Theatre and opera-goers in the rear seats and balconies want to see faces on the stage. They need opera glasses: a small, low-power, upright-picture viewer for both eyes. It lives in an evening bag, hangs from a neck chain and is often bought as a gift, so it must look and feel well finished. It is used indoors at 10 to 35 °C, in the dark, with bare hands. One finger must focus both sides together.

We plan 20,000 a year at a works cost of no more than €30. We are a metal-goods firm with press work, milling, moulding, turning, casting, surface finishing and clean assembly. We buy glass from optical houses and standard hardware from catalogues.

| Need | Target or limit |
|---|---|
| Magnification | 2.7 to 3.3 times |
| Light beam taken in, each side | 18 mm wide or more |
| Field of view | 6° or more |
| Sharp picture | 3 m to the far stage, for eyes within ±3 dioptres |
| Users' eye spacing | 60 to 68 mm; both eyes see the picture's centre |
| Agreement of the two pictures | within 15 arcminutes |
| Finger force to focus | 4 N or less |
| Finger travel, whole range | 125 mm or less |
| Brow leaning on the eyepieces | 10 N without losing focus |
| Misuse, no lasting harm | 40 N finger force against either end of focus; 50 N push on one eyepiece |
| Closed size | 105 wide × 55 long × 35 mm high |
| Mass | 190 g |
| Neck chain | ends in split rings 1.6 mm thick, one each side |

---

## Nearly three times, in 55 mm

An 18 mm beam at 2.8x leaves the eyepiece 6.4 mm wide, enough for a pupil opened by the dark. I take an objective of +63 mm and an eye lens of −22.5 mm: 63/22.5 = 2.8. An eye lens of −21 mm gives a full 3 times, but shows the 21.3 mm front opening only 7.1 mm wide: 16° seen from 25 mm, which divided by 3 is 5.3° of field against the 6° asked. The lenses stand 63 − 22.5 = 40.5 mm apart and the picture is upright. Two positive lenses of the same powers would need 85.5 mm, and prisms to fold and erect the picture.

| Choice | Taken | Alternative | Why it loses |
|---|---|---|---|
| Optics | concave eye lens | positive eyepiece with prisms | 85.5 mm of path against a 55 mm limit; prisms cost money and mass |
| Eye spacing | fixed at 65 mm | central hinge | another precise joint, which must keep both axes parallel at every angle; the cost aim decides |
| Focus | one wheel moves both eyepieces | a ring on each eyepiece | two actions, where the brief allows one |
| Frame | flat bridges clamped by the barrels | one casting | its guide bores need machining anyway, and its skin more work before bright plating |
| Barrels | aluminium | brass | adds 2 × 2.55 cm³ × 5.8 g/cm³ = 30 g: 202 g against 190 |

## Two barrels that clamp their own frame

On each side a guide collar's 19.95 mm stem passes through the rear bridge, a 10.3 mm spacer barrel and the front bridge, then screws M20 × 0.5 into the front barrel. That one thread clamps the stack, with no separate screws. The fixed bridges are 1.5 mm brass strip with the same outline; the rear one adds chain eyelets with 2 mm holes.

## Slides that must not jam

Each 18 mm draw tube runs in its collar's bore. The eyepieces are joined by a moving bridge and driven midway, so a push on one eyecup acts 32.5 mm off the drive. At full stroke 15.2 mm of tube still bears, and the slide locks only above a friction of 15.2/(2 × 32.5) = 0.23. Greased nickel on brass stays below that. The collar bore is left unplated; after plating the tube has 0.03 to 0.07 mm of play.

## A quick thread that still holds

Infinity lies 2.5 mm out of the closed position, and 3 m needs 63²/2937 = 1.4 mm more. I give 7 mm of stroke for users' eyesight. An ordinary M5 thread of 0.8 mm pitch would take nearly nine turns. A two-start screw of 3 mm lead takes 2.33 turns, or 110 mm at the 15 mm wheel's rim.

The price is a slope of 12° on the 4.5 mm mean diameter, too steep to hold by itself in grease. A wave washer therefore presses the focus nut's flange on the centre sleeve with 4 N/mm × 1.5 mm = 6 N. At a friction of 0.1, a 10 N lean gives 2.5 N·mm of back-driving torque against 0.1 × 16 N × 5 mm = 8 N·mm at the flange.

The wheel's axis sits 5.4 mm above the optical axes, so its ribs stand proud of the cones beside them, by 1.6 mm at their rear end and flush at the front.

## Ends that take 40 N

40 N at the rim is 0.3 N·m, or about 300 N along the screw at a friction of 0.1. Outward, a washer on the screw meets a step in the nut: 300 N on 7.8 mm² is 38 MPa. The thread is left-handed, so that rubbing tightens the washer's screw. Inward, the moving bridge meets the nut's flange, which stands 0.1 mm proud of the collars, so winding in does not bend the bridge's arms. The M2 bridge screw then carries about 260 N, or 126 MPa.

## Making two pictures one

A 0.1 mm offset between objective and eye lens turns a picture by 0.1/22.5 rad, or 15 arcminutes. Machining alone will not hold that, so each objective can slide 0.25 mm any way on its seat. It is set on a collimator and bonded. The bezel screws against the barrel and stays clear of the glass.

## Pieces and how they are made

| Pieces | Material | Process | What it asks of the shape |
|---|---|---|---|
| Three bridges | C260 brass strip | stamped, fixed bridges' bores reamed, polished, nickel plated | one thickness, smooth outline |
| Front and rear barrels | 6061 aluminium | turned, lacquered; front barrel black inside | masked threads, bores open to a boring bar |
| Collars, draw tubes | C360 brass | turned, polished, plated; tubes black inside | lead-in chamfers, collar bore masked |
| Bezels, sleeve | C360 brass | turned, polished, plated | thread reliefs, undercut flange |
| Eyecups, lens retainers | C360 brass | turned, blackened | one M14 × 0.5 thread serves both and the draw tube |
| Focus nut | C360 brass | turned, knurled end | short internal thread |
| Focus screw | 303 stainless | turned, flats milled | thread run-out, tapped ends |
| Wheel | C360 brass | turned from straight-knurled rod, plated | ribs of one section, tapered ends |
| Wheel cap | C260 strip | blanked, domed, plated | flat rim for glue |

Bought: coated lenses in matched pairs, the wave washer and its two hard shims, and ISO M2 and M2.5 screws and washers.

## Order of assembly

1. Stack collars, rear bridge, rear barrels and front bridge on two parallel mandrels. Tighten the front barrels with thread locker, which isn't in the model yet.
2. Glue in the centre sleeve. Run the focus screw into the greased nut and fit the stop washer and screw.
3. Insert the nut from the rear. Add the shims and wave washer, press on the wheel and glue in its cap.
4. Fit the eye lenses and retainers in the eyecups.
5. Slide in the greased draw tubes, add the moving bridge and its screw, and screw on the eyecups while a key holds the tubes through the open barrels.
6. Align and bond the objectives, then fit the bezels.

## Check against the brief

| Target | Verdict |
|---|---|
| Magnification | Met: 2.8 |
| Beam | Met: about 20 mm at infinity and 19 mm fully wound in, limited by the draw tube's 16.8 mm mouth |
| Field | To be tested: 6.1° by calculation. The 21.3 mm opening appears 21.3/2.8 = 7.6 mm wide, some 25 mm from the eye: 17° seen, divided by 2.8 |
| Sharp range | To be tested: nominal focal lengths give ±6 dioptres at 3 m and ±4 at infinity, but ±3 at infinity leaves only 0.9 mm of stroke for the lenses' tolerances, which the lens order must keep within that |
| Eye spacing | Met: at 60 mm each eye is 2.5 mm off axis, inside a beam of 3.6 mm radius |
| Picture agreement | To be tested: 0.07 mm of opposite play gives 11 arcminutes, and opposite tilt at full stroke brings it to 3 × 0.07/22.5 rad, or 32, past the 15 allowed. Unless the moving bridge is shown to keep the tubes parallel, the slides need less play or a longer guide |
| Finger force | To be tested: the spring's drag on two faces takes 2 × 0.1 × 6 × 5/7.5 = 0.8 N; with thread and grease I estimate 2 to 3 N, to be measured at 10 °C, where the grease is stiffest |
| Finger travel | Met: 110 mm |
| 10 N lean | To be tested; the drive holds by calculation, but an uneven lean skews the focus between the sides |
| 40 N at the ends | To be tested, above all the wheel's press fit; stresses as above |
| 50 N on one eyepiece | To be tested wound out, where the moving bridge's arms, 6.0 × 1.5 mm at the waist, take the bending. As plain cantilevers they would see 50 × 19/2.25 = 420 MPa, above half-hard strip's yield; the share that the tubes' guides take must be worked out first, and the bridge thickened if it is too small |
| Size | Met: 94.8 × 49.5 × 29.8 mm |
| Mass | Met: 172 g |
| Chain | Met: 2 mm holes |
| Cost | Not costed; fixed spacing, no prisms, strip bridges and the shared eyepiece thread serve it, but the €30 must be checked with lens quotes before release |

The weak spots of my choices are still open. The bezel's steps, there for looks, cost some of the field. The 25 mm to the eye is a guess, and from 26 mm the field is already down to 5.9°, so it must still be measured on users; if it falls short, the glass must grow after all, and the draw tubes' mouths with it, at a cost in money and mass. Without a hinge, users at 60 mm see the two fields drift about 2.0° each, so they overlap less. There is no separate setting for one eye. A push on one eyecup skews the focus between sides, by an estimated half a dioptre as the slides' play is taken up, still to be tested; if the picture blurs, that play must shrink or the guides lengthen. Nothing seals the slides: dust can pass their close fit, and enter by the 1 mm vent under each draw tube when it is drawn out.

design.py (build123d, millimetres) builds the pieces and their assembly, and ends with product, the parts list, where each made piece names the folder of its shop programs. Its other words: bodies: what moves as one, the first standing still; joins: how the copies of a body hold; joints: a tree, each at 0 in the pose drawn; holds_by: the pair that keeps a setting, or hand, or load; flexible: thin and springy; stops: copies that meet at the end of a range; couples: gears, screws, belts and cables; order: each copy with the way it comes from, and how far; show: about six seconds of the product at work; stands: false if it is held, hung or bolted down; yearly: how many are made in a year; spec: the ratings, loads, sizes and flows of such a product; tolerances: datums, sizes and fits that matter, by piece.

FILE: design.py
"""Opera glasses 2.8x25: two Galilean telescopes, focused together by a centre wheel.

Each piece is built along its own z, which points from the eye toward the stage.
Turned outlines are lists of (diameter, z), or (diameter, z, corner radius), with z rising.
"""

import math

from build123d import *


# Layout
SPACING = 65
RISE = 5.4  # focus axis above the optical axes
STROKE = 7
PLAY = 0.05  # off the shaft of the running fits and registers, before plating
SLIDE_PLAY = 0.04  # off the draw tube, whose guide is not plated
GAP = 0.1  # play of keys, and between faces that are not to bear
END_PLAY = 0.3  # at the end of a longer chain of sizes
BREAK, EDGE = 0.2, 0.3  # broken and rounded edges
FINE = 0.5  # pitch of all barrel and lens threads
LEAD_IN, RELIEF = 0.35, 1.3  # chamfer and relief groove of those threads
UNDERCUT_W, UNDERCUT_DEPTH = 0.5, 0.1  # lets a flange seat on its bridge

# Bridges
PLATE = 1.5  # half-hard strip
PLATE_EDGE = 0.4  # buffed round before plating
RING_D, HUB_D = 23.4, 12.8
MOVING_RING_D, MOVING_HUB_D, MOVING_SADDLE_R = 21, 14, 23
SADDLE_R, ARCH_R = 20, 11.5  # hollows of the upper and the lower edge
MOVING_ARCH_R = 15  # a flatter lower edge stiffens the arms
RING_BORE = 20
EYELET_X, EYELET_FLARE, EYELET_BLEND = 12.2, 32, 1
EYELET_D, EYELET_HOLE = 5, 2  # a web of one thickness for the punch
TUBE_HOLE = 14.3  # lets the draw tubes find their collars before they are clamped

# Barrels
REAR_D, REAR_L = 21.4, 10.3
CONE_D, MOUTH_D, CONE_L = 21.4, 29.3, 19.2
BARREL_THREAD, BARREL_THREAD_L, REGISTER_L = 20, 4, 1.2  # ahead of the front bridge, and in it
COLLAR_D, COLLAR_L, COLLAR_EDGE = 21.8, 2.7, 0.6
BEZEL_D, BEZEL_FRONT_D, BEZEL_L = 29.8, 28.2, 3.3
APERTURE, APERTURE_L = 21.3, 4.4
STEPS, STEP = 5, 0.55  # in the bezel's mouth
BEZEL_THREAD, BEZEL_SPIGOT_L, BEZEL_BORE = 26, 3.3, 23.4

# Eyepieces
CUP_D, CUP_NECK_D, CUP_L, CUP_EDGE = 24, 19.2, 9.4, 0.4
DISH_D, DISH_DEPTH, PUPIL_D, LIP = 21, 1.4, 10, 2
CUP_THREAD, EYE_SEAT_L = 14, 1
GUIDE_D, TUBE_BORE, TUBE_SPIGOT_L = 18, 16.8, 4.1
TUBE_L = 23  # over 15 of it still bear in the guide at the end of the stroke
DIAPHRAGM_D, DIAPHRAGM_Z = 11, 1
VENT_D, VENT_Z = 1, 2  # the greased tube is a piston, and breathes through its underside
RETAINER_L, RETAINER_NOSE_D, RETAINER_BORE = 2.4, 13, 10.5
SLOT_W, SLOT_DEPTH, TUBE_SLOT_DEPTH = 1.5, 0.6, 1.2  # for the keys of retainer and draw tube

# Lenses: +63 and -22.5 mm give 2.8x, and infinity lies 2.5 mm out of the closed position
OBJECTIVE_D, CROWN_EDGE, FRONT_R, CEMENT_R = 25, 1, 36, 32  # crown of BK7
FLINT_D, FLINT_CENTRE, BACK_R, BACK_D = 23, 1.5, 112, 20.5  # flint of SF2, edged smaller to enter the cone, flat outside BACK_D
SHIFT = 0.25  # each objective slides this far on its seat to merge the pictures, and is bonded there
EYE_LENS_D, EYE_LENS_EDGE, EYE_LENS_R = 12, 2, 28
SEAT_PLAY = 0.1

# Focus drive
SLEEVE_D, FLANGE_D = 9.5, 11.5
SLEEVE_L, SLEEVE_FLANGE_L = 20, 0.8  # it reaches under the wheel's ribs, where the finger presses
JOURNAL_D = 8
NUT_FLANGE_L = COLLAR_L + GAP - SLEEVE_FLANGE_L  # proud of the collars, so that winding in cannot bend the moving bridge
NUT_BORE, NUT_THREAD_Z, NUT_THREAD_L, STOP_BORE = 5.3, 2.8, 5, 6.3
SCREW_D, LEAD, STARTS = 5, 3, 2  # two-start square thread, left-handed so that the outward stop tightens its screw
FLANK_H, GROOVE_W = 0.5, 0.8
SCREW_NECK_Z, TENON_D, TENON_FLATS, TENON_L = 2.4, 4.2, 3.3, 1.3
BRIDGE_THREAD, STOP_THREAD = (2, 0.4), (2.5, 0.45)  # diameter and pitch
BRIDGE_WASHER, STOP_WASHER = (2.2, 5, 0.3), (2.7, 6, 0.5)  # ISO 7089 M2 and M2.5: bore, outside and thickness
SMALL_SCREW_L, TAP_L, DRILL_L = 4, 4.7, 5.8
WHEEL_L, WHEEL_GAP, WHEEL_FACE_D, NOSE_D, WHEEL_BACK_D = 14.7, 0.3, 13.5, 13.9, 13.6
RIBS, RIB_D, RIB_ROOT_D, RIB_FROM, RIB_TO = 50, 15, 14.3, 2.6, 10.4  # straight-knurled rod
RIB_GAP, RIB_ROOT_GAP = 0.6, 0.15
RECESS_D, RECESS_DEPTH = 9.6, 1
SLEEVE_ROOM_D, WEB_T = 10, 1  # in the wheel
SEAT_D, SEAT_L, SEAT_GRIP = 7.7, 5.8, 0.08  # the nut's straight-knurled end is pressed into the wheel
WAVE_SEAT_D, WAVE_D, WAVE_BORE, WAVE_FITTED = 12, 11.7, 9.7, 2.9  # 6 N at this height
WAVE_T, WAVE_TURNS, WAVES = 0.2, 3, 3
WAVE_SQUEEZE = 0.1
THRUST_WASHER = (9.6, 11.8, 0.2)  # at each end of the wave washer: bore, outside and thickness
CAP_D, CAP_T, CAP_DOME_D, CAP_RISE = 9.5, 0.4, 8, 0.5

# Stations along the axes, from the rim of the eyecups
TUBE_AT = CUP_L + PLATE
COLLAR_AT = TUBE_AT + GAP
REAR_BRIDGE_AT = COLLAR_AT + COLLAR_L
REAR_AT = REAR_BRIDGE_AT + PLATE
FRONT_BRIDGE_AT = REAR_AT + REAR_L
CONE_AT = FRONT_BRIDGE_AT + PLATE
BEZEL_AT = CONE_AT + CONE_L
WAVE_AT = CONE_AT + THRUST_WASHER[2]
WHEEL_AT = CONE_AT + WHEEL_GAP
CAP_AT = WHEEL_AT + WHEEL_L - RECESS_DEPTH
NUT_AT = REAR_BRIDGE_AT - SLEEVE_FLANGE_L - NUT_FLANGE_L
SCREW_AT = TUBE_AT - TENON_L
NUT_STEP = NUT_THREAD_Z + NUT_THREAD_L
NUT_L = CAP_AT - WEB_T - NUT_AT  # the wheel is pressed on until its web meets the nut
SCREW_L = NUT_AT + NUT_STEP + STROKE - SCREW_AT
AXIS_HEIGHT = BEZEL_D / 2


def sag(radius, diameter):
    return radius - math.sqrt(radius**2 - diameter**2 / 4)


# The objective, from its flat rim forward. The bezel seats on the barrel, and stays clear of the glass
CEMENT_Z = FLINT_CENTRE - sag(BACK_R, BACK_D)
FLINT_Z, CROWN_Z = CEMENT_Z + sag(CEMENT_R, FLINT_D), CEMENT_Z + sag(CEMENT_R, OBJECTIVE_D)
VERTEX_Z = CROWN_Z + CROWN_EDGE + sag(FRONT_R, OBJECTIVE_D)
LENS_SEAT_Z = CONE_L - BEZEL_SPIGOT_L - END_PLAY + sag(FRONT_R, BEZEL_BORE) - VERTEX_Z
MOUTH_Z = CONE_L - BEZEL_SPIGOT_L - 2 * FINE


def spigot(thread, length):
    """A threaded spigot that ends at z = -length, with its lead-in, and its relief behind z = 0."""
    root = thread - 2 * LEAD_IN
    return [(root, -length), (thread, LEAD_IN - length), (thread, -RELIEF), (root, -RELIEF), (root, 0)]


def undercut(d):
    """Where a stem leaves its flange at z = 0."""
    return [(d - 2 * UNDERCUT_DEPTH, 0), (d - 2 * UNDERCUT_DEPTH, UNDERCUT_W), (d, UNDERCUT_W)]


# Front barrel: it is the nut of the guide collar, and its mouth holds the objective
THROAT_L = BARREL_THREAD_L + 2 * FINE
CONE_OUT = [(CONE_D, 0), (MOUTH_D, CONE_L)]
LEDGE_BORE, FLINT_BORE, CROWN_BORE = (d + 2 * SHIFT for d in (BACK_D, FLINT_D, OBJECTIVE_D))
CROWN_BORE_Z = LENS_SEAT_Z + CROWN_Z - END_PLAY
CONE_IN = [(BARREL_THREAD, 0), (BARREL_THREAD, THROAT_L), (LEDGE_BORE, LENS_SEAT_Z), (FLINT_BORE, LENS_SEAT_Z),
           (FLINT_BORE, CROWN_BORE_Z - (CROWN_BORE - FLINT_BORE) / 2), (CROWN_BORE, CROWN_BORE_Z), (CROWN_BORE, MOUTH_Z), (BEZEL_THREAD, MOUTH_Z), (BEZEL_THREAD, CONE_L)]

# Rear barrel: it spaces the fixed bridges
REAR_OUT = [(REAR_D, 0), (REAR_D, REAR_L)]
REAR_IN = [(RING_BORE + GAP, 0), (RING_BORE + GAP, REAR_L)]

# Guide collar: its stem passes through both fixed bridges into the front barrel, and its bore is the whole guide of the draw tube
STEM_D, STEM_ROOT_D = RING_BORE - PLAY, BARREL_THREAD - 2 * LEAD_IN
STEM_L, STEM_RELIEF_Z = CONE_AT - REAR_BRIDGE_AT + BARREL_THREAD_L, FRONT_BRIDGE_AT - REAR_BRIDGE_AT + REGISTER_L
COLLAR_OUT = [(COLLAR_D, -COLLAR_L, COLLAR_EDGE), (COLLAR_D, 0, EDGE), *undercut(STEM_D), (STEM_D, STEM_RELIEF_Z), (STEM_ROOT_D, STEM_RELIEF_Z),
              (STEM_ROOT_D, STEM_RELIEF_Z + RELIEF), (STEM_D, STEM_RELIEF_Z + RELIEF), (STEM_D, STEM_L - LEAD_IN), (STEM_ROOT_D, STEM_L)]
COLLAR_IN = [(GUIDE_D + 2 * LEAD_IN, -COLLAR_L), (GUIDE_D, LEAD_IN - COLLAR_L), (GUIDE_D, STEM_L - BREAK), (GUIDE_D + 2 * BREAK, STEM_L)]

# Bezel, with its stepped mouth
BEZEL_OUT = [*spigot(BEZEL_THREAD, BEZEL_SPIGOT_L), (BEZEL_D, 0, EDGE), (BEZEL_FRONT_D, BEZEL_L, EDGE)]
BEZEL_IN = [(BEZEL_BORE + 2 * EDGE, -BEZEL_SPIGOT_L), (BEZEL_BORE, EDGE - BEZEL_SPIGOT_L), (BEZEL_BORE, BEZEL_L - APERTURE_L), (APERTURE, BEZEL_L - APERTURE_L),
            *[(APERTURE + 2 * STEP * (k + out), BEZEL_L - STEP * (STEPS - k)) for k in range(STEPS) for out in (0, 1)], (APERTURE + 2 * STEP * STEPS, BEZEL_L)]

# Eyecup: dish, lip, lens seat with a cone that leads the lens in, and one thread for retainer and draw tube
CUP_THREAD_Z = LIP + EYE_SEAT_L + LEAD_IN
CUP_OUT = [(CUP_D, 0, CUP_EDGE), (CUP_NECK_D, CUP_L)]
CUP_IN = [(DISH_D, 0), (PUPIL_D, DISH_DEPTH), (PUPIL_D, LIP), (EYE_LENS_D + SEAT_PLAY, LIP), (EYE_LENS_D + SEAT_PLAY, LIP + EYE_SEAT_L - LEAD_IN),
          (CUP_THREAD - FINE, CUP_THREAD_Z), (CUP_THREAD, CUP_THREAD_Z), (CUP_THREAD, CUP_L)]

# Lens retainer
RETAINER_OUT = [(RETAINER_NOSE_D, 0), (RETAINER_NOSE_D, LEAD_IN), (CUP_THREAD, LEAD_IN + (CUP_THREAD - RETAINER_NOSE_D) / 2), (CUP_THREAD, RETAINER_L)]
RETAINER_IN = [(RETAINER_BORE, 0), (RETAINER_BORE, RETAINER_L)]

# Draw tube
TUBE_D = GUIDE_D - SLIDE_PLAY
TUBE_OUT = [*spigot(CUP_THREAD, TUBE_SPIGOT_L), (TUBE_D, 0), (TUBE_D, TUBE_L - LEAD_IN), (TUBE_D - 2 * BREAK, TUBE_L)]
TUBE_IN = [(DIAPHRAGM_D, -TUBE_SPIGOT_L), (DIAPHRAGM_D, DIAPHRAGM_Z), (TUBE_BORE, DIAPHRAGM_Z), (TUBE_BORE, TUBE_L)]

# Centre sleeve: a flanged bush through both fixed bridges. It is the bearing of the focus nut and the pilot of the wave washer
SLEEVE_OUT = [(FLANGE_D, -SLEEVE_FLANGE_L), (FLANGE_D, 0), *undercut(SLEEVE_D - PLAY), (SLEEVE_D - PLAY, SLEEVE_L - LEAD_IN), (SLEEVE_D - PLAY - 2 * BREAK, SLEEVE_L)]
SLEEVE_IN = [(JOURNAL_D + 2 * LEAD_IN, -SLEEVE_FLANGE_L), (JOURNAL_D, LEAD_IN - SLEEVE_FLANGE_L), (JOURNAL_D, SLEEVE_L)]

# Focus nut
NUT_MINOR, KNURL_D, KNURL_Z = SCREW_D - 2 * FLANK_H, SEAT_D + SEAT_GRIP, NUT_L - SEAT_L
NUT_OUT = [(FLANGE_D, 0, EDGE), (FLANGE_D, NUT_FLANGE_L), (JOURNAL_D - PLAY, NUT_FLANGE_L), (JOURNAL_D - PLAY, KNURL_Z - 2 * LEAD_IN), (KNURL_D, KNURL_Z - LEAD_IN),
           (KNURL_D, NUT_L - LEAD_IN), (KNURL_D - 2 * EDGE, NUT_L)]
NUT_IN = [(NUT_BORE, 0), (NUT_BORE, NUT_STEP), (STOP_BORE, NUT_STEP), (STOP_BORE, NUT_L)]

# Focus screw: keyed tenon, shoulder, relief and thread
SCREW_ROOT, NUT_MAJOR = NUT_MINOR - 2 * PLAY, SCREW_D + 2 * PLAY
SCREW_NECK_D = SCREW_ROOT - GAP
SCREW_GROOVE_Z = SCREW_L - STROKE + LEAD / STARTS / 2  # half a pitch from the nut's groove at its step
SCREW_SHANK = [(TENON_D, 0), (TENON_D, TENON_L), (SCREW_D, TENON_L), (SCREW_D, SCREW_NECK_Z), (SCREW_NECK_D, SCREW_NECK_Z),
               (SCREW_NECK_D, SCREW_NECK_Z + RELIEF)]
SCREW_THREAD = [(SCREW_D, SCREW_NECK_Z + RELIEF), (SCREW_D, SCREW_L - LEAD_IN), (SCREW_D - 2 * LEAD_IN, SCREW_L)]
SCREW_OUT = SCREW_SHANK + SCREW_THREAD

# Focus wheel
RECESS_Z = WHEEL_L - RECESS_DEPTH
WEB_Z, WAVE_SEAT_Z = RECESS_Z - WEB_T, WAVE_FITTED + 2 * THRUST_WASHER[2] - WHEEL_GAP
FLUTE = [(RIB_D / 2, -RIB_GAP / 2), (RIB_ROOT_D / 2, -RIB_ROOT_GAP / 2), (RIB_ROOT_D / 2, RIB_ROOT_GAP / 2), (RIB_D / 2, RIB_GAP / 2)]
WHEEL_OUT = [(WHEEL_BACK_D, 0), (RIB_D, RIB_FROM), (RIB_D, RIB_TO), (NOSE_D, RIB_TO + LEAD_IN), (WHEEL_FACE_D, WHEEL_L, EDGE)]
WHEEL_IN = [(WAVE_SEAT_D + 2 * BREAK, 0), (WAVE_SEAT_D, LEAD_IN), (WAVE_SEAT_D, WAVE_SEAT_Z), (SLEEVE_ROOM_D, WAVE_SEAT_Z), (SLEEVE_ROOM_D, WEB_Z - SEAT_L),
            (SEAT_D + 2 * EDGE, WEB_Z - SEAT_L), (SEAT_D, WEB_Z - SEAT_L + EDGE), (SEAT_D, WEB_Z), (STOP_BORE, WEB_Z), (STOP_BORE, RECESS_Z),
            (RECESS_D, RECESS_Z), (RECESS_D, WHEEL_L)]


def half_section(outside, inside=None):
    corners = outside + (inside or [(0, outside[0][1]), (0, outside[-1][1])])[::-1]
    with BuildSketch(Plane.XZ) as section:
        with BuildLine():
            Polyline([(d / 2, z) for d, z, *_ in corners], close=True)
        make_face()
        for d, z, *radius in corners:
            if radius:
                fillet(section.vertices().sort_by_distance((d / 2, z))[0], radius[0])
    return section.sketch


def turned(outside, inside=None):
    with BuildPart() as piece:
        revolve(half_section(outside, inside), Axis.Z)
    return piece.part


def bridge_outline(ring_d, hub_d, saddle_r, arch_r):
    """Two rings and the raised hub, joined above and below by hollows that touch both."""
    ring, hub = Vector(SPACING / 2, 0), Vector(0, RISE)
    span = (ring - hub).length
    with BuildSketch() as outline:
        with BuildLine():
            ends = []
            for side, radius in ((1, saddle_r), (-1, arch_r)):
                to_hub, to_ring = radius + hub_d / 2, radius + ring_d / 2
                angle = math.degrees(math.acos((to_hub**2 + span**2 - to_ring**2) / (2 * to_hub * span)))
                centre = hub + (ring - hub).normalized().rotate(Axis.Z, side * angle) * to_hub
                on_hub, on_ring = hub + (centre - hub) * (hub_d / 2 / to_hub), ring + (centre - ring) * (ring_d / 2 / to_ring)
                hollow = RadiusArc(on_hub, on_ring, -side * radius)
                mirror(hollow, Plane.YZ)
                ThreePointArc(on_hub, (0, RISE + side * hub_d / 2), (-on_hub.X, on_hub.Y))
                ends.append(on_ring)
            mirror(ThreePointArc(ends[0], ring + (ring_d / 2, 0), ends[1]), Plane.YZ)
        make_face()
    return outline.sketch


def fixed_bridge(eyelets):
    with BuildPart() as bridge:
        with BuildSketch() as plate:
            add(bridge_outline(RING_D, HUB_D, SADDLE_R, ARCH_R))
            if eyelets:
                tip = Vector(SPACING / 2 + EYELET_X, 0)
                touch = tip + Vector(0, EYELET_D / 2).rotate(Axis.Z, -EYELET_FLARE)
                root = touch + Vector(-EYELET_D, 0).rotate(Axis.Z, -EYELET_FLARE)
                with BuildLine():
                    ThreePointArc(touch, tip + (EYELET_D / 2, 0), (touch.X, -touch.Y))
                    Polyline(touch, root, (root.X, -root.Y), (touch.X, -touch.Y))
                mirror(make_face(), Plane.YZ)
                fillet(plate.vertices().filter_by(lambda corner: root.X < abs(corner.X) < tip.X), EYELET_BLEND)
        extrude(amount=PLATE)
        fillet(bridge.edges().filter_by(Plane.XY), PLATE_EDGE)
        with GridLocations(SPACING, 0, 2, 1):
            Hole(RING_BORE / 2)
        with Locations((0, RISE)):
            Hole(SLEEVE_D / 2)
        if eyelets:
            with GridLocations(SPACING + 2 * EYELET_X, 0, 2, 1):
                Hole(EYELET_HOLE / 2)
    return bridge.part


def make_front_bridge():
    return fixed_bridge(eyelets=False)


def make_rear_bridge():
    return fixed_bridge(eyelets=True)


def make_moving_bridge():
    with BuildPart() as bridge:
        extrude(bridge_outline(MOVING_RING_D, MOVING_HUB_D, MOVING_SADDLE_R, MOVING_ARCH_R), PLATE)
        fillet(bridge.edges().filter_by(Plane.XY), PLATE_EDGE)
        with GridLocations(SPACING, 0, 2, 1):
            Hole(TUBE_HOLE / 2)
        with BuildSketch(Plane((0, RISE, 0))):
            Circle((TENON_D + END_PLAY) / 2)
            Rectangle(2 * TENON_D, TENON_FLATS + GAP, mode=Mode.INTERSECT)
        extrude(amount=PLATE, mode=Mode.SUBTRACT)
    return bridge.part


def make_front_barrel():
    return turned(CONE_OUT, CONE_IN)


def make_rear_barrel():
    return turned(REAR_OUT, REAR_IN)


def make_guide_collar():
    return turned(COLLAR_OUT, COLLAR_IN)


def make_bezel():
    return turned(BEZEL_OUT, BEZEL_IN)


def make_eyecup():
    return turned(CUP_OUT, CUP_IN)


def make_draw_tube():
    """The narrow bore of its spigot is the diaphragm against stray light."""
    with BuildPart() as tube:
        revolve(half_section(TUBE_OUT, TUBE_IN), Axis.Z)
        with Locations((0, 0, TUBE_L)):
            Box(SLOT_W, 2 * TUBE_D, 2 * TUBE_SLOT_DEPTH, mode=Mode.SUBTRACT)  # for a key; upright, off the sides that bear
        with BuildSketch(Plane.XZ):
            with Locations((0, VENT_Z)):
                Circle(VENT_D / 2)
        extrude(amount=TUBE_D, mode=Mode.SUBTRACT)
    return tube.part


def make_centre_sleeve():
    return turned(SLEEVE_OUT, SLEEVE_IN)


def make_lens_retainer():
    with BuildPart() as retainer:
        revolve(half_section(RETAINER_OUT, RETAINER_IN), Axis.Z)
        with Locations((0, 0, RETAINER_L)):
            Box(SLOT_W, 2 * CUP_THREAD, 2 * SLOT_DEPTH, mode=Mode.SUBTRACT)  # for a key
    return retainer.part


def thread_grooves(floor_d, depth, through_z, length):
    """Every turn of the focus thread's grooves from z = 0 to length; one of them passes +x at through_z."""
    with BuildPart() as turn:
        with BuildSketch(Plane.XZ):
            with Locations(((floor_d + depth) / 2, 0)):
                Rectangle(abs(depth), GROOVE_W)
        sweep(path=Edge.make_helix(LEAD, LEAD, floor_d / 2, lefthand=True), is_frenet=True)
    pitch = LEAD / STARTS
    return [Pos(0, 0, through_z % pitch + k * pitch) * turn.part for k in range(-STARTS, math.ceil(length / pitch) + 1)]


def make_focus_nut():
    """Its knurl takes the wheel's torque. Its flange takes the thrust and stops the stroke inward; the step in its bore stops it outward."""
    with BuildPart() as ridge:
        with Locations((0, 0, NUT_THREAD_Z + NUT_THREAD_L / 2)):
            Cylinder(NUT_BORE / 2, NUT_THREAD_L)
            Hole(NUT_MINOR / 2)
        for groove in thread_grooves(NUT_MAJOR, -FLANK_H - GAP, NUT_STEP, NUT_STEP):
            add(groove, mode=Mode.SUBTRACT)
    with BuildPart() as nut:
        revolve(half_section(NUT_OUT, NUT_IN), Axis.Z)
        add(ridge)
    return nut.part

def make_focus_screw():
    with BuildPart() as thread:
        revolve(half_section(SCREW_THREAD), Axis.Z)
        for groove in thread_grooves(SCREW_ROOT, FLANK_H + GAP, SCREW_GROOVE_Z, SCREW_L):
            add(groove, mode=Mode.SUBTRACT)
    with BuildPart() as screw:
        revolve(half_section(SCREW_SHANK), Axis.Z)
        add(thread)
        with BuildSketch():
            Circle(SCREW_D)
            Rectangle(2 * SCREW_D, TENON_FLATS, mode=Mode.SUBTRACT)
        extrude(amount=TENON_L, mode=Mode.SUBTRACT)
        for end, (d, pitch) in ((Plane.YX, BRIDGE_THREAD), (Plane.XY.offset(SCREW_L), STOP_THREAD)):
            with Locations(end):
                CounterBoreHole((d - pitch) / 2, d / 2, TAP_L, DRILL_L)
    return screw.part

def make_focus_wheel():
    with BuildPart() as wheel:
        revolve(half_section(WHEEL_OUT, WHEEL_IN), Axis.Z)
        with BuildSketch():
            with PolarLocations(0, RIBS):
                Polygon(*FLUTE[::-1], align=None)
        extrude(amount=WHEEL_L, mode=Mode.SUBTRACT)
    return wheel.part


def make_wheel_cap():
    with BuildPart() as cap:
        with BuildSketch(Plane.XZ):
            with BuildLine():
                for z in (0, CAP_T):
                    TangentArc((0, z + CAP_RISE), (CAP_DOME_D / 2, z), tangent=(1, 0))
                    Line((CAP_DOME_D / 2, z), (CAP_D / 2, z))
                Line((0, CAP_RISE), (0, CAP_RISE + CAP_T))
                Line((CAP_D / 2, 0), (CAP_D / 2, CAP_T))
            make_face()
        revolve(axis=Axis.Z)
    return cap.part


def make_objective():
    """Crown and flint are cemented, and come as one glass."""
    with BuildPart() as glass:
        with BuildSketch(Plane.XZ):
            with BuildLine():
                back, front, step = (0, -sag(BACK_R, BACK_D)), (0, VERTEX_Z), (FLINT_D / 2, FLINT_Z)
                rim, edge = (OBJECTIVE_D / 2, CROWN_Z), (OBJECTIVE_D / 2, CROWN_Z + CROWN_EDGE)
                TangentArc(back, (BACK_D / 2, 0), tangent=(1, 0))
                Polyline((BACK_D / 2, 0), (FLINT_D / 2 - BREAK, 0), (FLINT_D / 2, BREAK), step)
                RadiusArc(step, rim, -CEMENT_R)
                Line(rim, edge)
                TangentArc(front, edge, tangent=(1, 0))
                Line(front, back)
            make_face()
        revolve(axis=Axis.Z)
    return glass.part


def make_eye_lens():
    with BuildPart() as glass:
        Cylinder(EYE_LENS_D / 2, EYE_LENS_EDGE, align=(Align.CENTER, Align.CENTER, Align.MIN))
        chamfer(glass.edges().filter_by(GeomType.CIRCLE), BREAK)
        reach = EYE_LENS_R - sag(EYE_LENS_R, PUPIL_D)
        with Locations((0, 0, -reach), (0, 0, EYE_LENS_EDGE + reach)):
            Sphere(EYE_LENS_R, mode=Mode.SUBTRACT)
    return glass.part


def make_wave_washer():
    """Takes up the nut's end play, and its drag on the wheel keeps the focus."""
    step = (WAVE_FITTED + WAVE_SQUEEZE - WAVE_T / 2) / WAVE_TURNS
    with BuildPart() as spring:
        for turn in range(WAVE_TURNS):
            wave = {a: turn * step + (step - WAVE_T / 2) * math.sin(math.radians(WAVES * a / 2 + 90 * turn)) ** 2 for a in range(0, 360, 10)}
            rims = [Edge.make_spline([Vector(d / 2, 0, z).rotate(Axis.Z, a) for a, z in wave.items()], periodic=True) for d in (WAVE_BORE, WAVE_D)]
            extrude(Face.make_surface_from_curves(*rims), WAVE_T, dir=(0, 0, 1))
    return spring.part


def washer(bore, outside, thickness):
    return turned([(outside, 0), (outside, thickness)], [(bore, 0), (bore, thickness)])


def make_bridge_washer():
    return washer(*BRIDGE_WASHER)


def make_stop_washer():
    """The outward stop: it meets the step in the nut, outside the thread."""
    return washer(*STOP_WASHER)


def make_thrust_washer():
    return washer(*THRUST_WASHER)


def pan_screw(d, head_d, head_h):
    return turned([(d, -SMALL_SCREW_L), (d, 0), (head_d, 0), (head_d, head_h, 0.55 * head_h)])


def make_bridge_screw():
    return pan_screw(BRIDGE_THREAD[0], 4, 1.6)  # ISO 7045 M2


def make_stop_screw():
    return pan_screw(STOP_THREAD[0], 5, 2.1)  # ISO 7045 M2.5


def at(station, x=0, up=0):
    """A place on an optical or the focus axis, with the piece's z toward the stage."""
    return Location((x, -station, AXIS_HEIGHT + up), (90, 0, 0))


def pair(station):
    return [at(station, x) for x in (-SPACING / 2, SPACING / 2)]


if __name__ == "__main__":
    assembly = Compound(children=[
        at(REAR_BRIDGE_AT) * make_rear_bridge(),  # Rear bridge-1
        at(FRONT_BRIDGE_AT) * make_front_bridge(),  # Front bridge-1
        *(pair(REAR_BRIDGE_AT) * make_guide_collar()),  # Guide collar
        *(pair(REAR_AT) * make_rear_barrel()),  # Rear barrel
        *(pair(CONE_AT) * make_front_barrel()),  # Front barrel
        *(pair(CONE_AT + LENS_SEAT_Z) * make_objective()),  # Objective
        *(pair(BEZEL_AT) * make_bezel()),  # Bezel
        at(REAR_BRIDGE_AT, up=RISE) * make_centre_sleeve(),  # Centre sleeve-1
        at(NUT_AT, up=RISE) * make_focus_nut(),  # Focus nut-1
        *[at(station, up=RISE) * make_thrust_washer() for station in (CONE_AT, WAVE_AT + WAVE_FITTED)],  # Thrust washer
        at(WAVE_AT, up=RISE) * make_wave_washer(),  # Wave washer-1
        at(WHEEL_AT, up=RISE) * make_focus_wheel(),  # Focus wheel-1
        at(CAP_AT, up=RISE) * make_wheel_cap(),  # Wheel cap-1
        at(CUP_L) * make_moving_bridge(),  # Moving bridge-1
        *(pair(TUBE_AT) * make_draw_tube()),  # Draw tube
        *(pair(0) * make_eyecup()),  # Eyecup
        *(pair(LIP) * make_eye_lens()),  # Eye lens
        *(pair(LIP + EYE_LENS_EDGE) * make_lens_retainer()),  # Lens retainer
        at(SCREW_AT, up=RISE) * make_focus_screw(),  # Focus screw-1
        at(SCREW_AT + SCREW_L, up=RISE) * make_stop_washer(),  # Stop washer-1
        at(SCREW_AT + SCREW_L + STOP_WASHER[2], up=RISE) * make_stop_screw(),  # Stop screw, thread lock-1
        at(CUP_L - BRIDGE_WASHER[2], up=RISE) * make_bridge_washer(),  # Bridge washer-1
        at(CUP_L - BRIDGE_WASHER[2], up=RISE) * Rot(180, 0, 0) * make_bridge_screw(),  # Bridge screw, thread lock-1
    ])


def thread(male, d, start, end, pitch=FINE):
    return {"male": male, "d": d, "pitch": pitch, "from": [0, 0, start], "to": [0, 0, end]}


def made(folder, material, finish, *threads, **more):
    return {"folder": folder, "material": material, "finish": finish, "threads": list(threads), **more}


def both(name):
    return [f"{name}-1", f"{name}-2"]


def put(copies, way, travel, **more):
    return {"put": copies, "from": way, "travel": travel, **more}


BRASS, STRIP, ALUMINIUM = "brass C360", "brass C260", "aluminium 6061-T6"
NICKEL, SATIN, MATT = "nickel", "#c9cbd4 paint", "black paint"
GREASE = "light optical damping grease, non-creeping, about 2 Pa s"
FRONT, BACK = [0, -1, 0], [0, 1, 0]
FOCUS_AXIS = [0, -NUT_AT, AXIS_HEIGHT + RISE]
WHEEL_RANGE = 360 * STROKE / LEAD

product = {
    "name": "Opera glasses 2.8x25",
    "yearly": 20000,
    "pieces": {
        "Rear bridge": made("rear_bridge", STRIP, NICKEL),
        "Front bridge": made("front_bridge", STRIP, NICKEL),
        "Moving bridge": made("moving_bridge", STRIP, NICKEL),
        "Guide collar": made("guide_collar", BRASS, NICKEL, thread(True, BARREL_THREAD, STEM_RELIEF_Z + RELIEF, STEM_L), inside="brass"),
        "Rear barrel": made("rear_barrel", ALUMINIUM, SATIN),
        "Front barrel": made("front_barrel", ALUMINIUM, SATIN, thread(False, BARREL_THREAD, 0, THROAT_L),
                             thread(False, BEZEL_THREAD, MOUTH_Z, CONE_L), inside=MATT),
        "Bezel": made("bezel", BRASS, NICKEL, thread(True, BEZEL_THREAD, -BEZEL_SPIGOT_L, -RELIEF)),
        "Centre sleeve": made("centre_sleeve", BRASS, NICKEL),
        "Focus nut": made("focus_nut", BRASS, "brass"),
        "Focus screw": made("focus_screw", "stainless steel 303", "stainless steel"),
        "Focus wheel": made("focus_wheel", BRASS, NICKEL),
        "Wheel cap": made("wheel_cap", STRIP, NICKEL),
        "Draw tube": made("draw_tube", BRASS, NICKEL, thread(True, CUP_THREAD, -TUBE_SPIGOT_L, -RELIEF), inside=MATT),
        "Eyecup": made("eyecup", BRASS, "blackened brass", thread(False, CUP_THREAD, CUP_THREAD_Z, CUP_L)),
        "Lens retainer": made("lens_retainer", BRASS, "blackened brass", thread(True, CUP_THREAD, LEAD_IN, RETAINER_L)),
        "Objective": {"bought": "coated crown and flint doublet lens 25 mm, f +63, in matched pairs", "material": "glass", "finish": "clear", "grams": 8},
        "Eye lens": {"bought": "coated biconcave lens 12 mm, f -22.5, in matched pairs", "material": "glass", "finish": "clear", "grams": 0.6},
        "Wave washer": {"bought": "three-turn wave spring washer for a 12 bore and 9.5 shaft, 4.4 high when free, 4 N/mm",
                        "material": "stainless spring steel 301", "finish": "stainless steel", "flexible": True, "grams": 0.2},
        "Thrust washer": {"bought": "hard stainless shim washer 9.6 x 11.8 x 0.2", "material": "stainless spring steel 301", "finish": "stainless steel", "grams": 0.06},
        "Stop washer": {"bought": "ISO7089 M2.5"},
        "Stop screw, thread lock": {"bought": "ISO7045 M2.5x4"},
        "Bridge washer": {"bought": "ISO7089 M2"},
        "Bridge screw, thread lock": {"bought": "ISO7045 M2x4"},
    },
    "bodies": {
        "frame": ["Rear bridge-1"],
        "wheel": ["Focus nut-1", "Focus wheel-1", "Thrust washer-2", "Wheel cap-1"],
        "eyepieces": ["Moving bridge-1", *both("Draw tube"), *both("Eyecup"), *both("Eye lens"), *both("Lens retainer"),
                      "Focus screw-1", "Stop washer-1", "Stop screw, thread lock-1", "Bridge washer-1", "Bridge screw, thread lock-1"],
    },
    "joins": [["Centre sleeve-1", "Rear bridge-1", "glue"], ["Centre sleeve-1", "Front bridge-1", "glue"],  # only against turning
              ["Focus wheel-1", "Focus nut-1", "press"], ["Wheel cap-1", "Focus wheel-1", "glue"],
              *[[f"Objective-{k}", f"Front barrel-{k}", "glue"] for k in (1, 2)]],
    # Slides, focus thread, journal and thrust faces all run in grease
    "joints": [
        {"name": "wheel", "type": "hinge", "on": "frame", "moves": "wheel", "at": FOCUS_AXIS, "axis": BACK, "range": [0, WHEEL_RANGE],
         "holds_by": ["Wave washer-1", "Thrust washer-2"]},  # the same spring also makes the nut's flange drag on the sleeve
        {"name": "draw", "type": "slide", "on": "frame", "moves": "eyepieces", "at": FOCUS_AXIS, "axis": BACK, "range": [0, STROKE]},
    ],
    "couples": [{"follows": "draw", "drive": "wheel", "ratio": LEAD / 360, "starts": STARTS, "left": True, "between": ["Focus screw-1", "Focus nut-1"]}],
    "stops": [{"joint": "draw", "at": 0, "between": ["Moving bridge-1", "Focus nut-1"]},
              {"joint": "draw", "at": STROKE, "between": ["Stop washer-1", "Focus nut-1"]}],
    "order": [
        {"put": ["Rear bridge-1"]},
        put(both("Guide collar"), BACK, 20),  # on two parallel mandrels until the front barrels are tight
        put(both("Rear barrel"), FRONT, 20),
        put(["Front bridge-1"], FRONT, 10),
        put(both("Front barrel"), FRONT, 10),
        put(["Centre sleeve-1"], BACK, 25),
        {"group": "spindle", "steps": [
            {"put": ["Focus nut-1"]},
            put(["Focus screw-1"], BACK, SCREW_L, lead=-LEAD, at=FOCUS_AXIS, grease=GREASE),
            put(["Stop washer-1"], FRONT, 20),
            put(["Stop screw, thread lock-1"], FRONT, 20)]},
        put(["@spindle"], BACK, 35, grease=GREASE),  # on journal and flange
        put(["Thrust washer-1"], FRONT, 20),
        put(["Wave washer-1"], FRONT, 20, grease=GREASE),
        put(["Thrust washer-2"], FRONT, 20, grease=GREASE),
        put(["Focus wheel-1"], FRONT, 20),  # with the nut's flange on a hollow anvil
        put(["Wheel cap-1"], FRONT, 10),
        *[{"group": f"eyepiece {k}", "steps": [
            {"put": [f"Eyecup-{k}"]}, put([f"Eye lens-{k}"], FRONT, 10), put([f"Lens retainer-{k}"], FRONT, 10)]} for k in (1, 2)],
        put(both("Draw tube"), BACK, 30, grease=GREASE),  # a key in their slots holds them through the open barrels until the eyecups are tight
        put(["Moving bridge-1"], BACK, 10),
        put(["Bridge washer-1"], BACK, 10),
        put(["Bridge screw, thread lock-1"], BACK, 10),
        put(["@eyepiece 1"], BACK, 10),
        put(["@eyepiece 2"], BACK, 10),
        put(both("Objective"), FRONT, 15),  # slid on a collimator until the pictures merge, then the elastic UV adhesive round them is cured
        put(both("Bezel"), FRONT, 10),
    ],
    "show": [{"move": {"wheel": WHEEL_RANGE}, "seconds": 2.5}, {"move": {"wheel": WHEEL_RANGE / 4}, "seconds": 1.5},
             {"move": {"wheel": WHEEL_RANGE / 2}, "seconds": 1}, {"move": {"wheel": 0}, "seconds": 1.5}],
    "stands": False,
    "spec": {"size": [95, 49.5, 30], "grams": 172, "work": [{"drive": "wheel", "by": "finger", "out": "draw", "travel": STROKE, "newtons": 3}],
             "loads": [{"joint": "wheel", "newton_metres": 0.3}, {"on": "Eyecup-1", "newtons": 50, "way": FRONT}]},
    # The close places of the rings let the mandrels set the two guides parallel, and the close sizes give the slides 0.03 to 0.07 of play
    "tolerances": {
        **{name: {"features": [{"at": [x, y, PLATE / 2], "d": d, "size": "H7", "position": 0.05}
                               for x, y, d in ((-SPACING / 2, 0, RING_BORE), (SPACING / 2, 0, RING_BORE), (0, RISE, SLEEVE_D))]}
           for name in ("Front bridge", "Rear bridge")},
        "Guide collar": {"features": [{"at": [0, 0, REAR_L / 2], "d": d, "size": size, "ra": 0.8} for d, size in ((GUIDE_D, "H7"), (STEM_D, "h7"))]},
        "Draw tube": {"features": [{"at": [0, 0, TUBE_L / 2], "d": TUBE_D, "size": "h7", "ra": 0.8}]},
        "Focus nut": {"features": [{"at": [0, 0, NUT_L / 2], "d": JOURNAL_D - PLAY, "size": "h8"}]},
    },
}
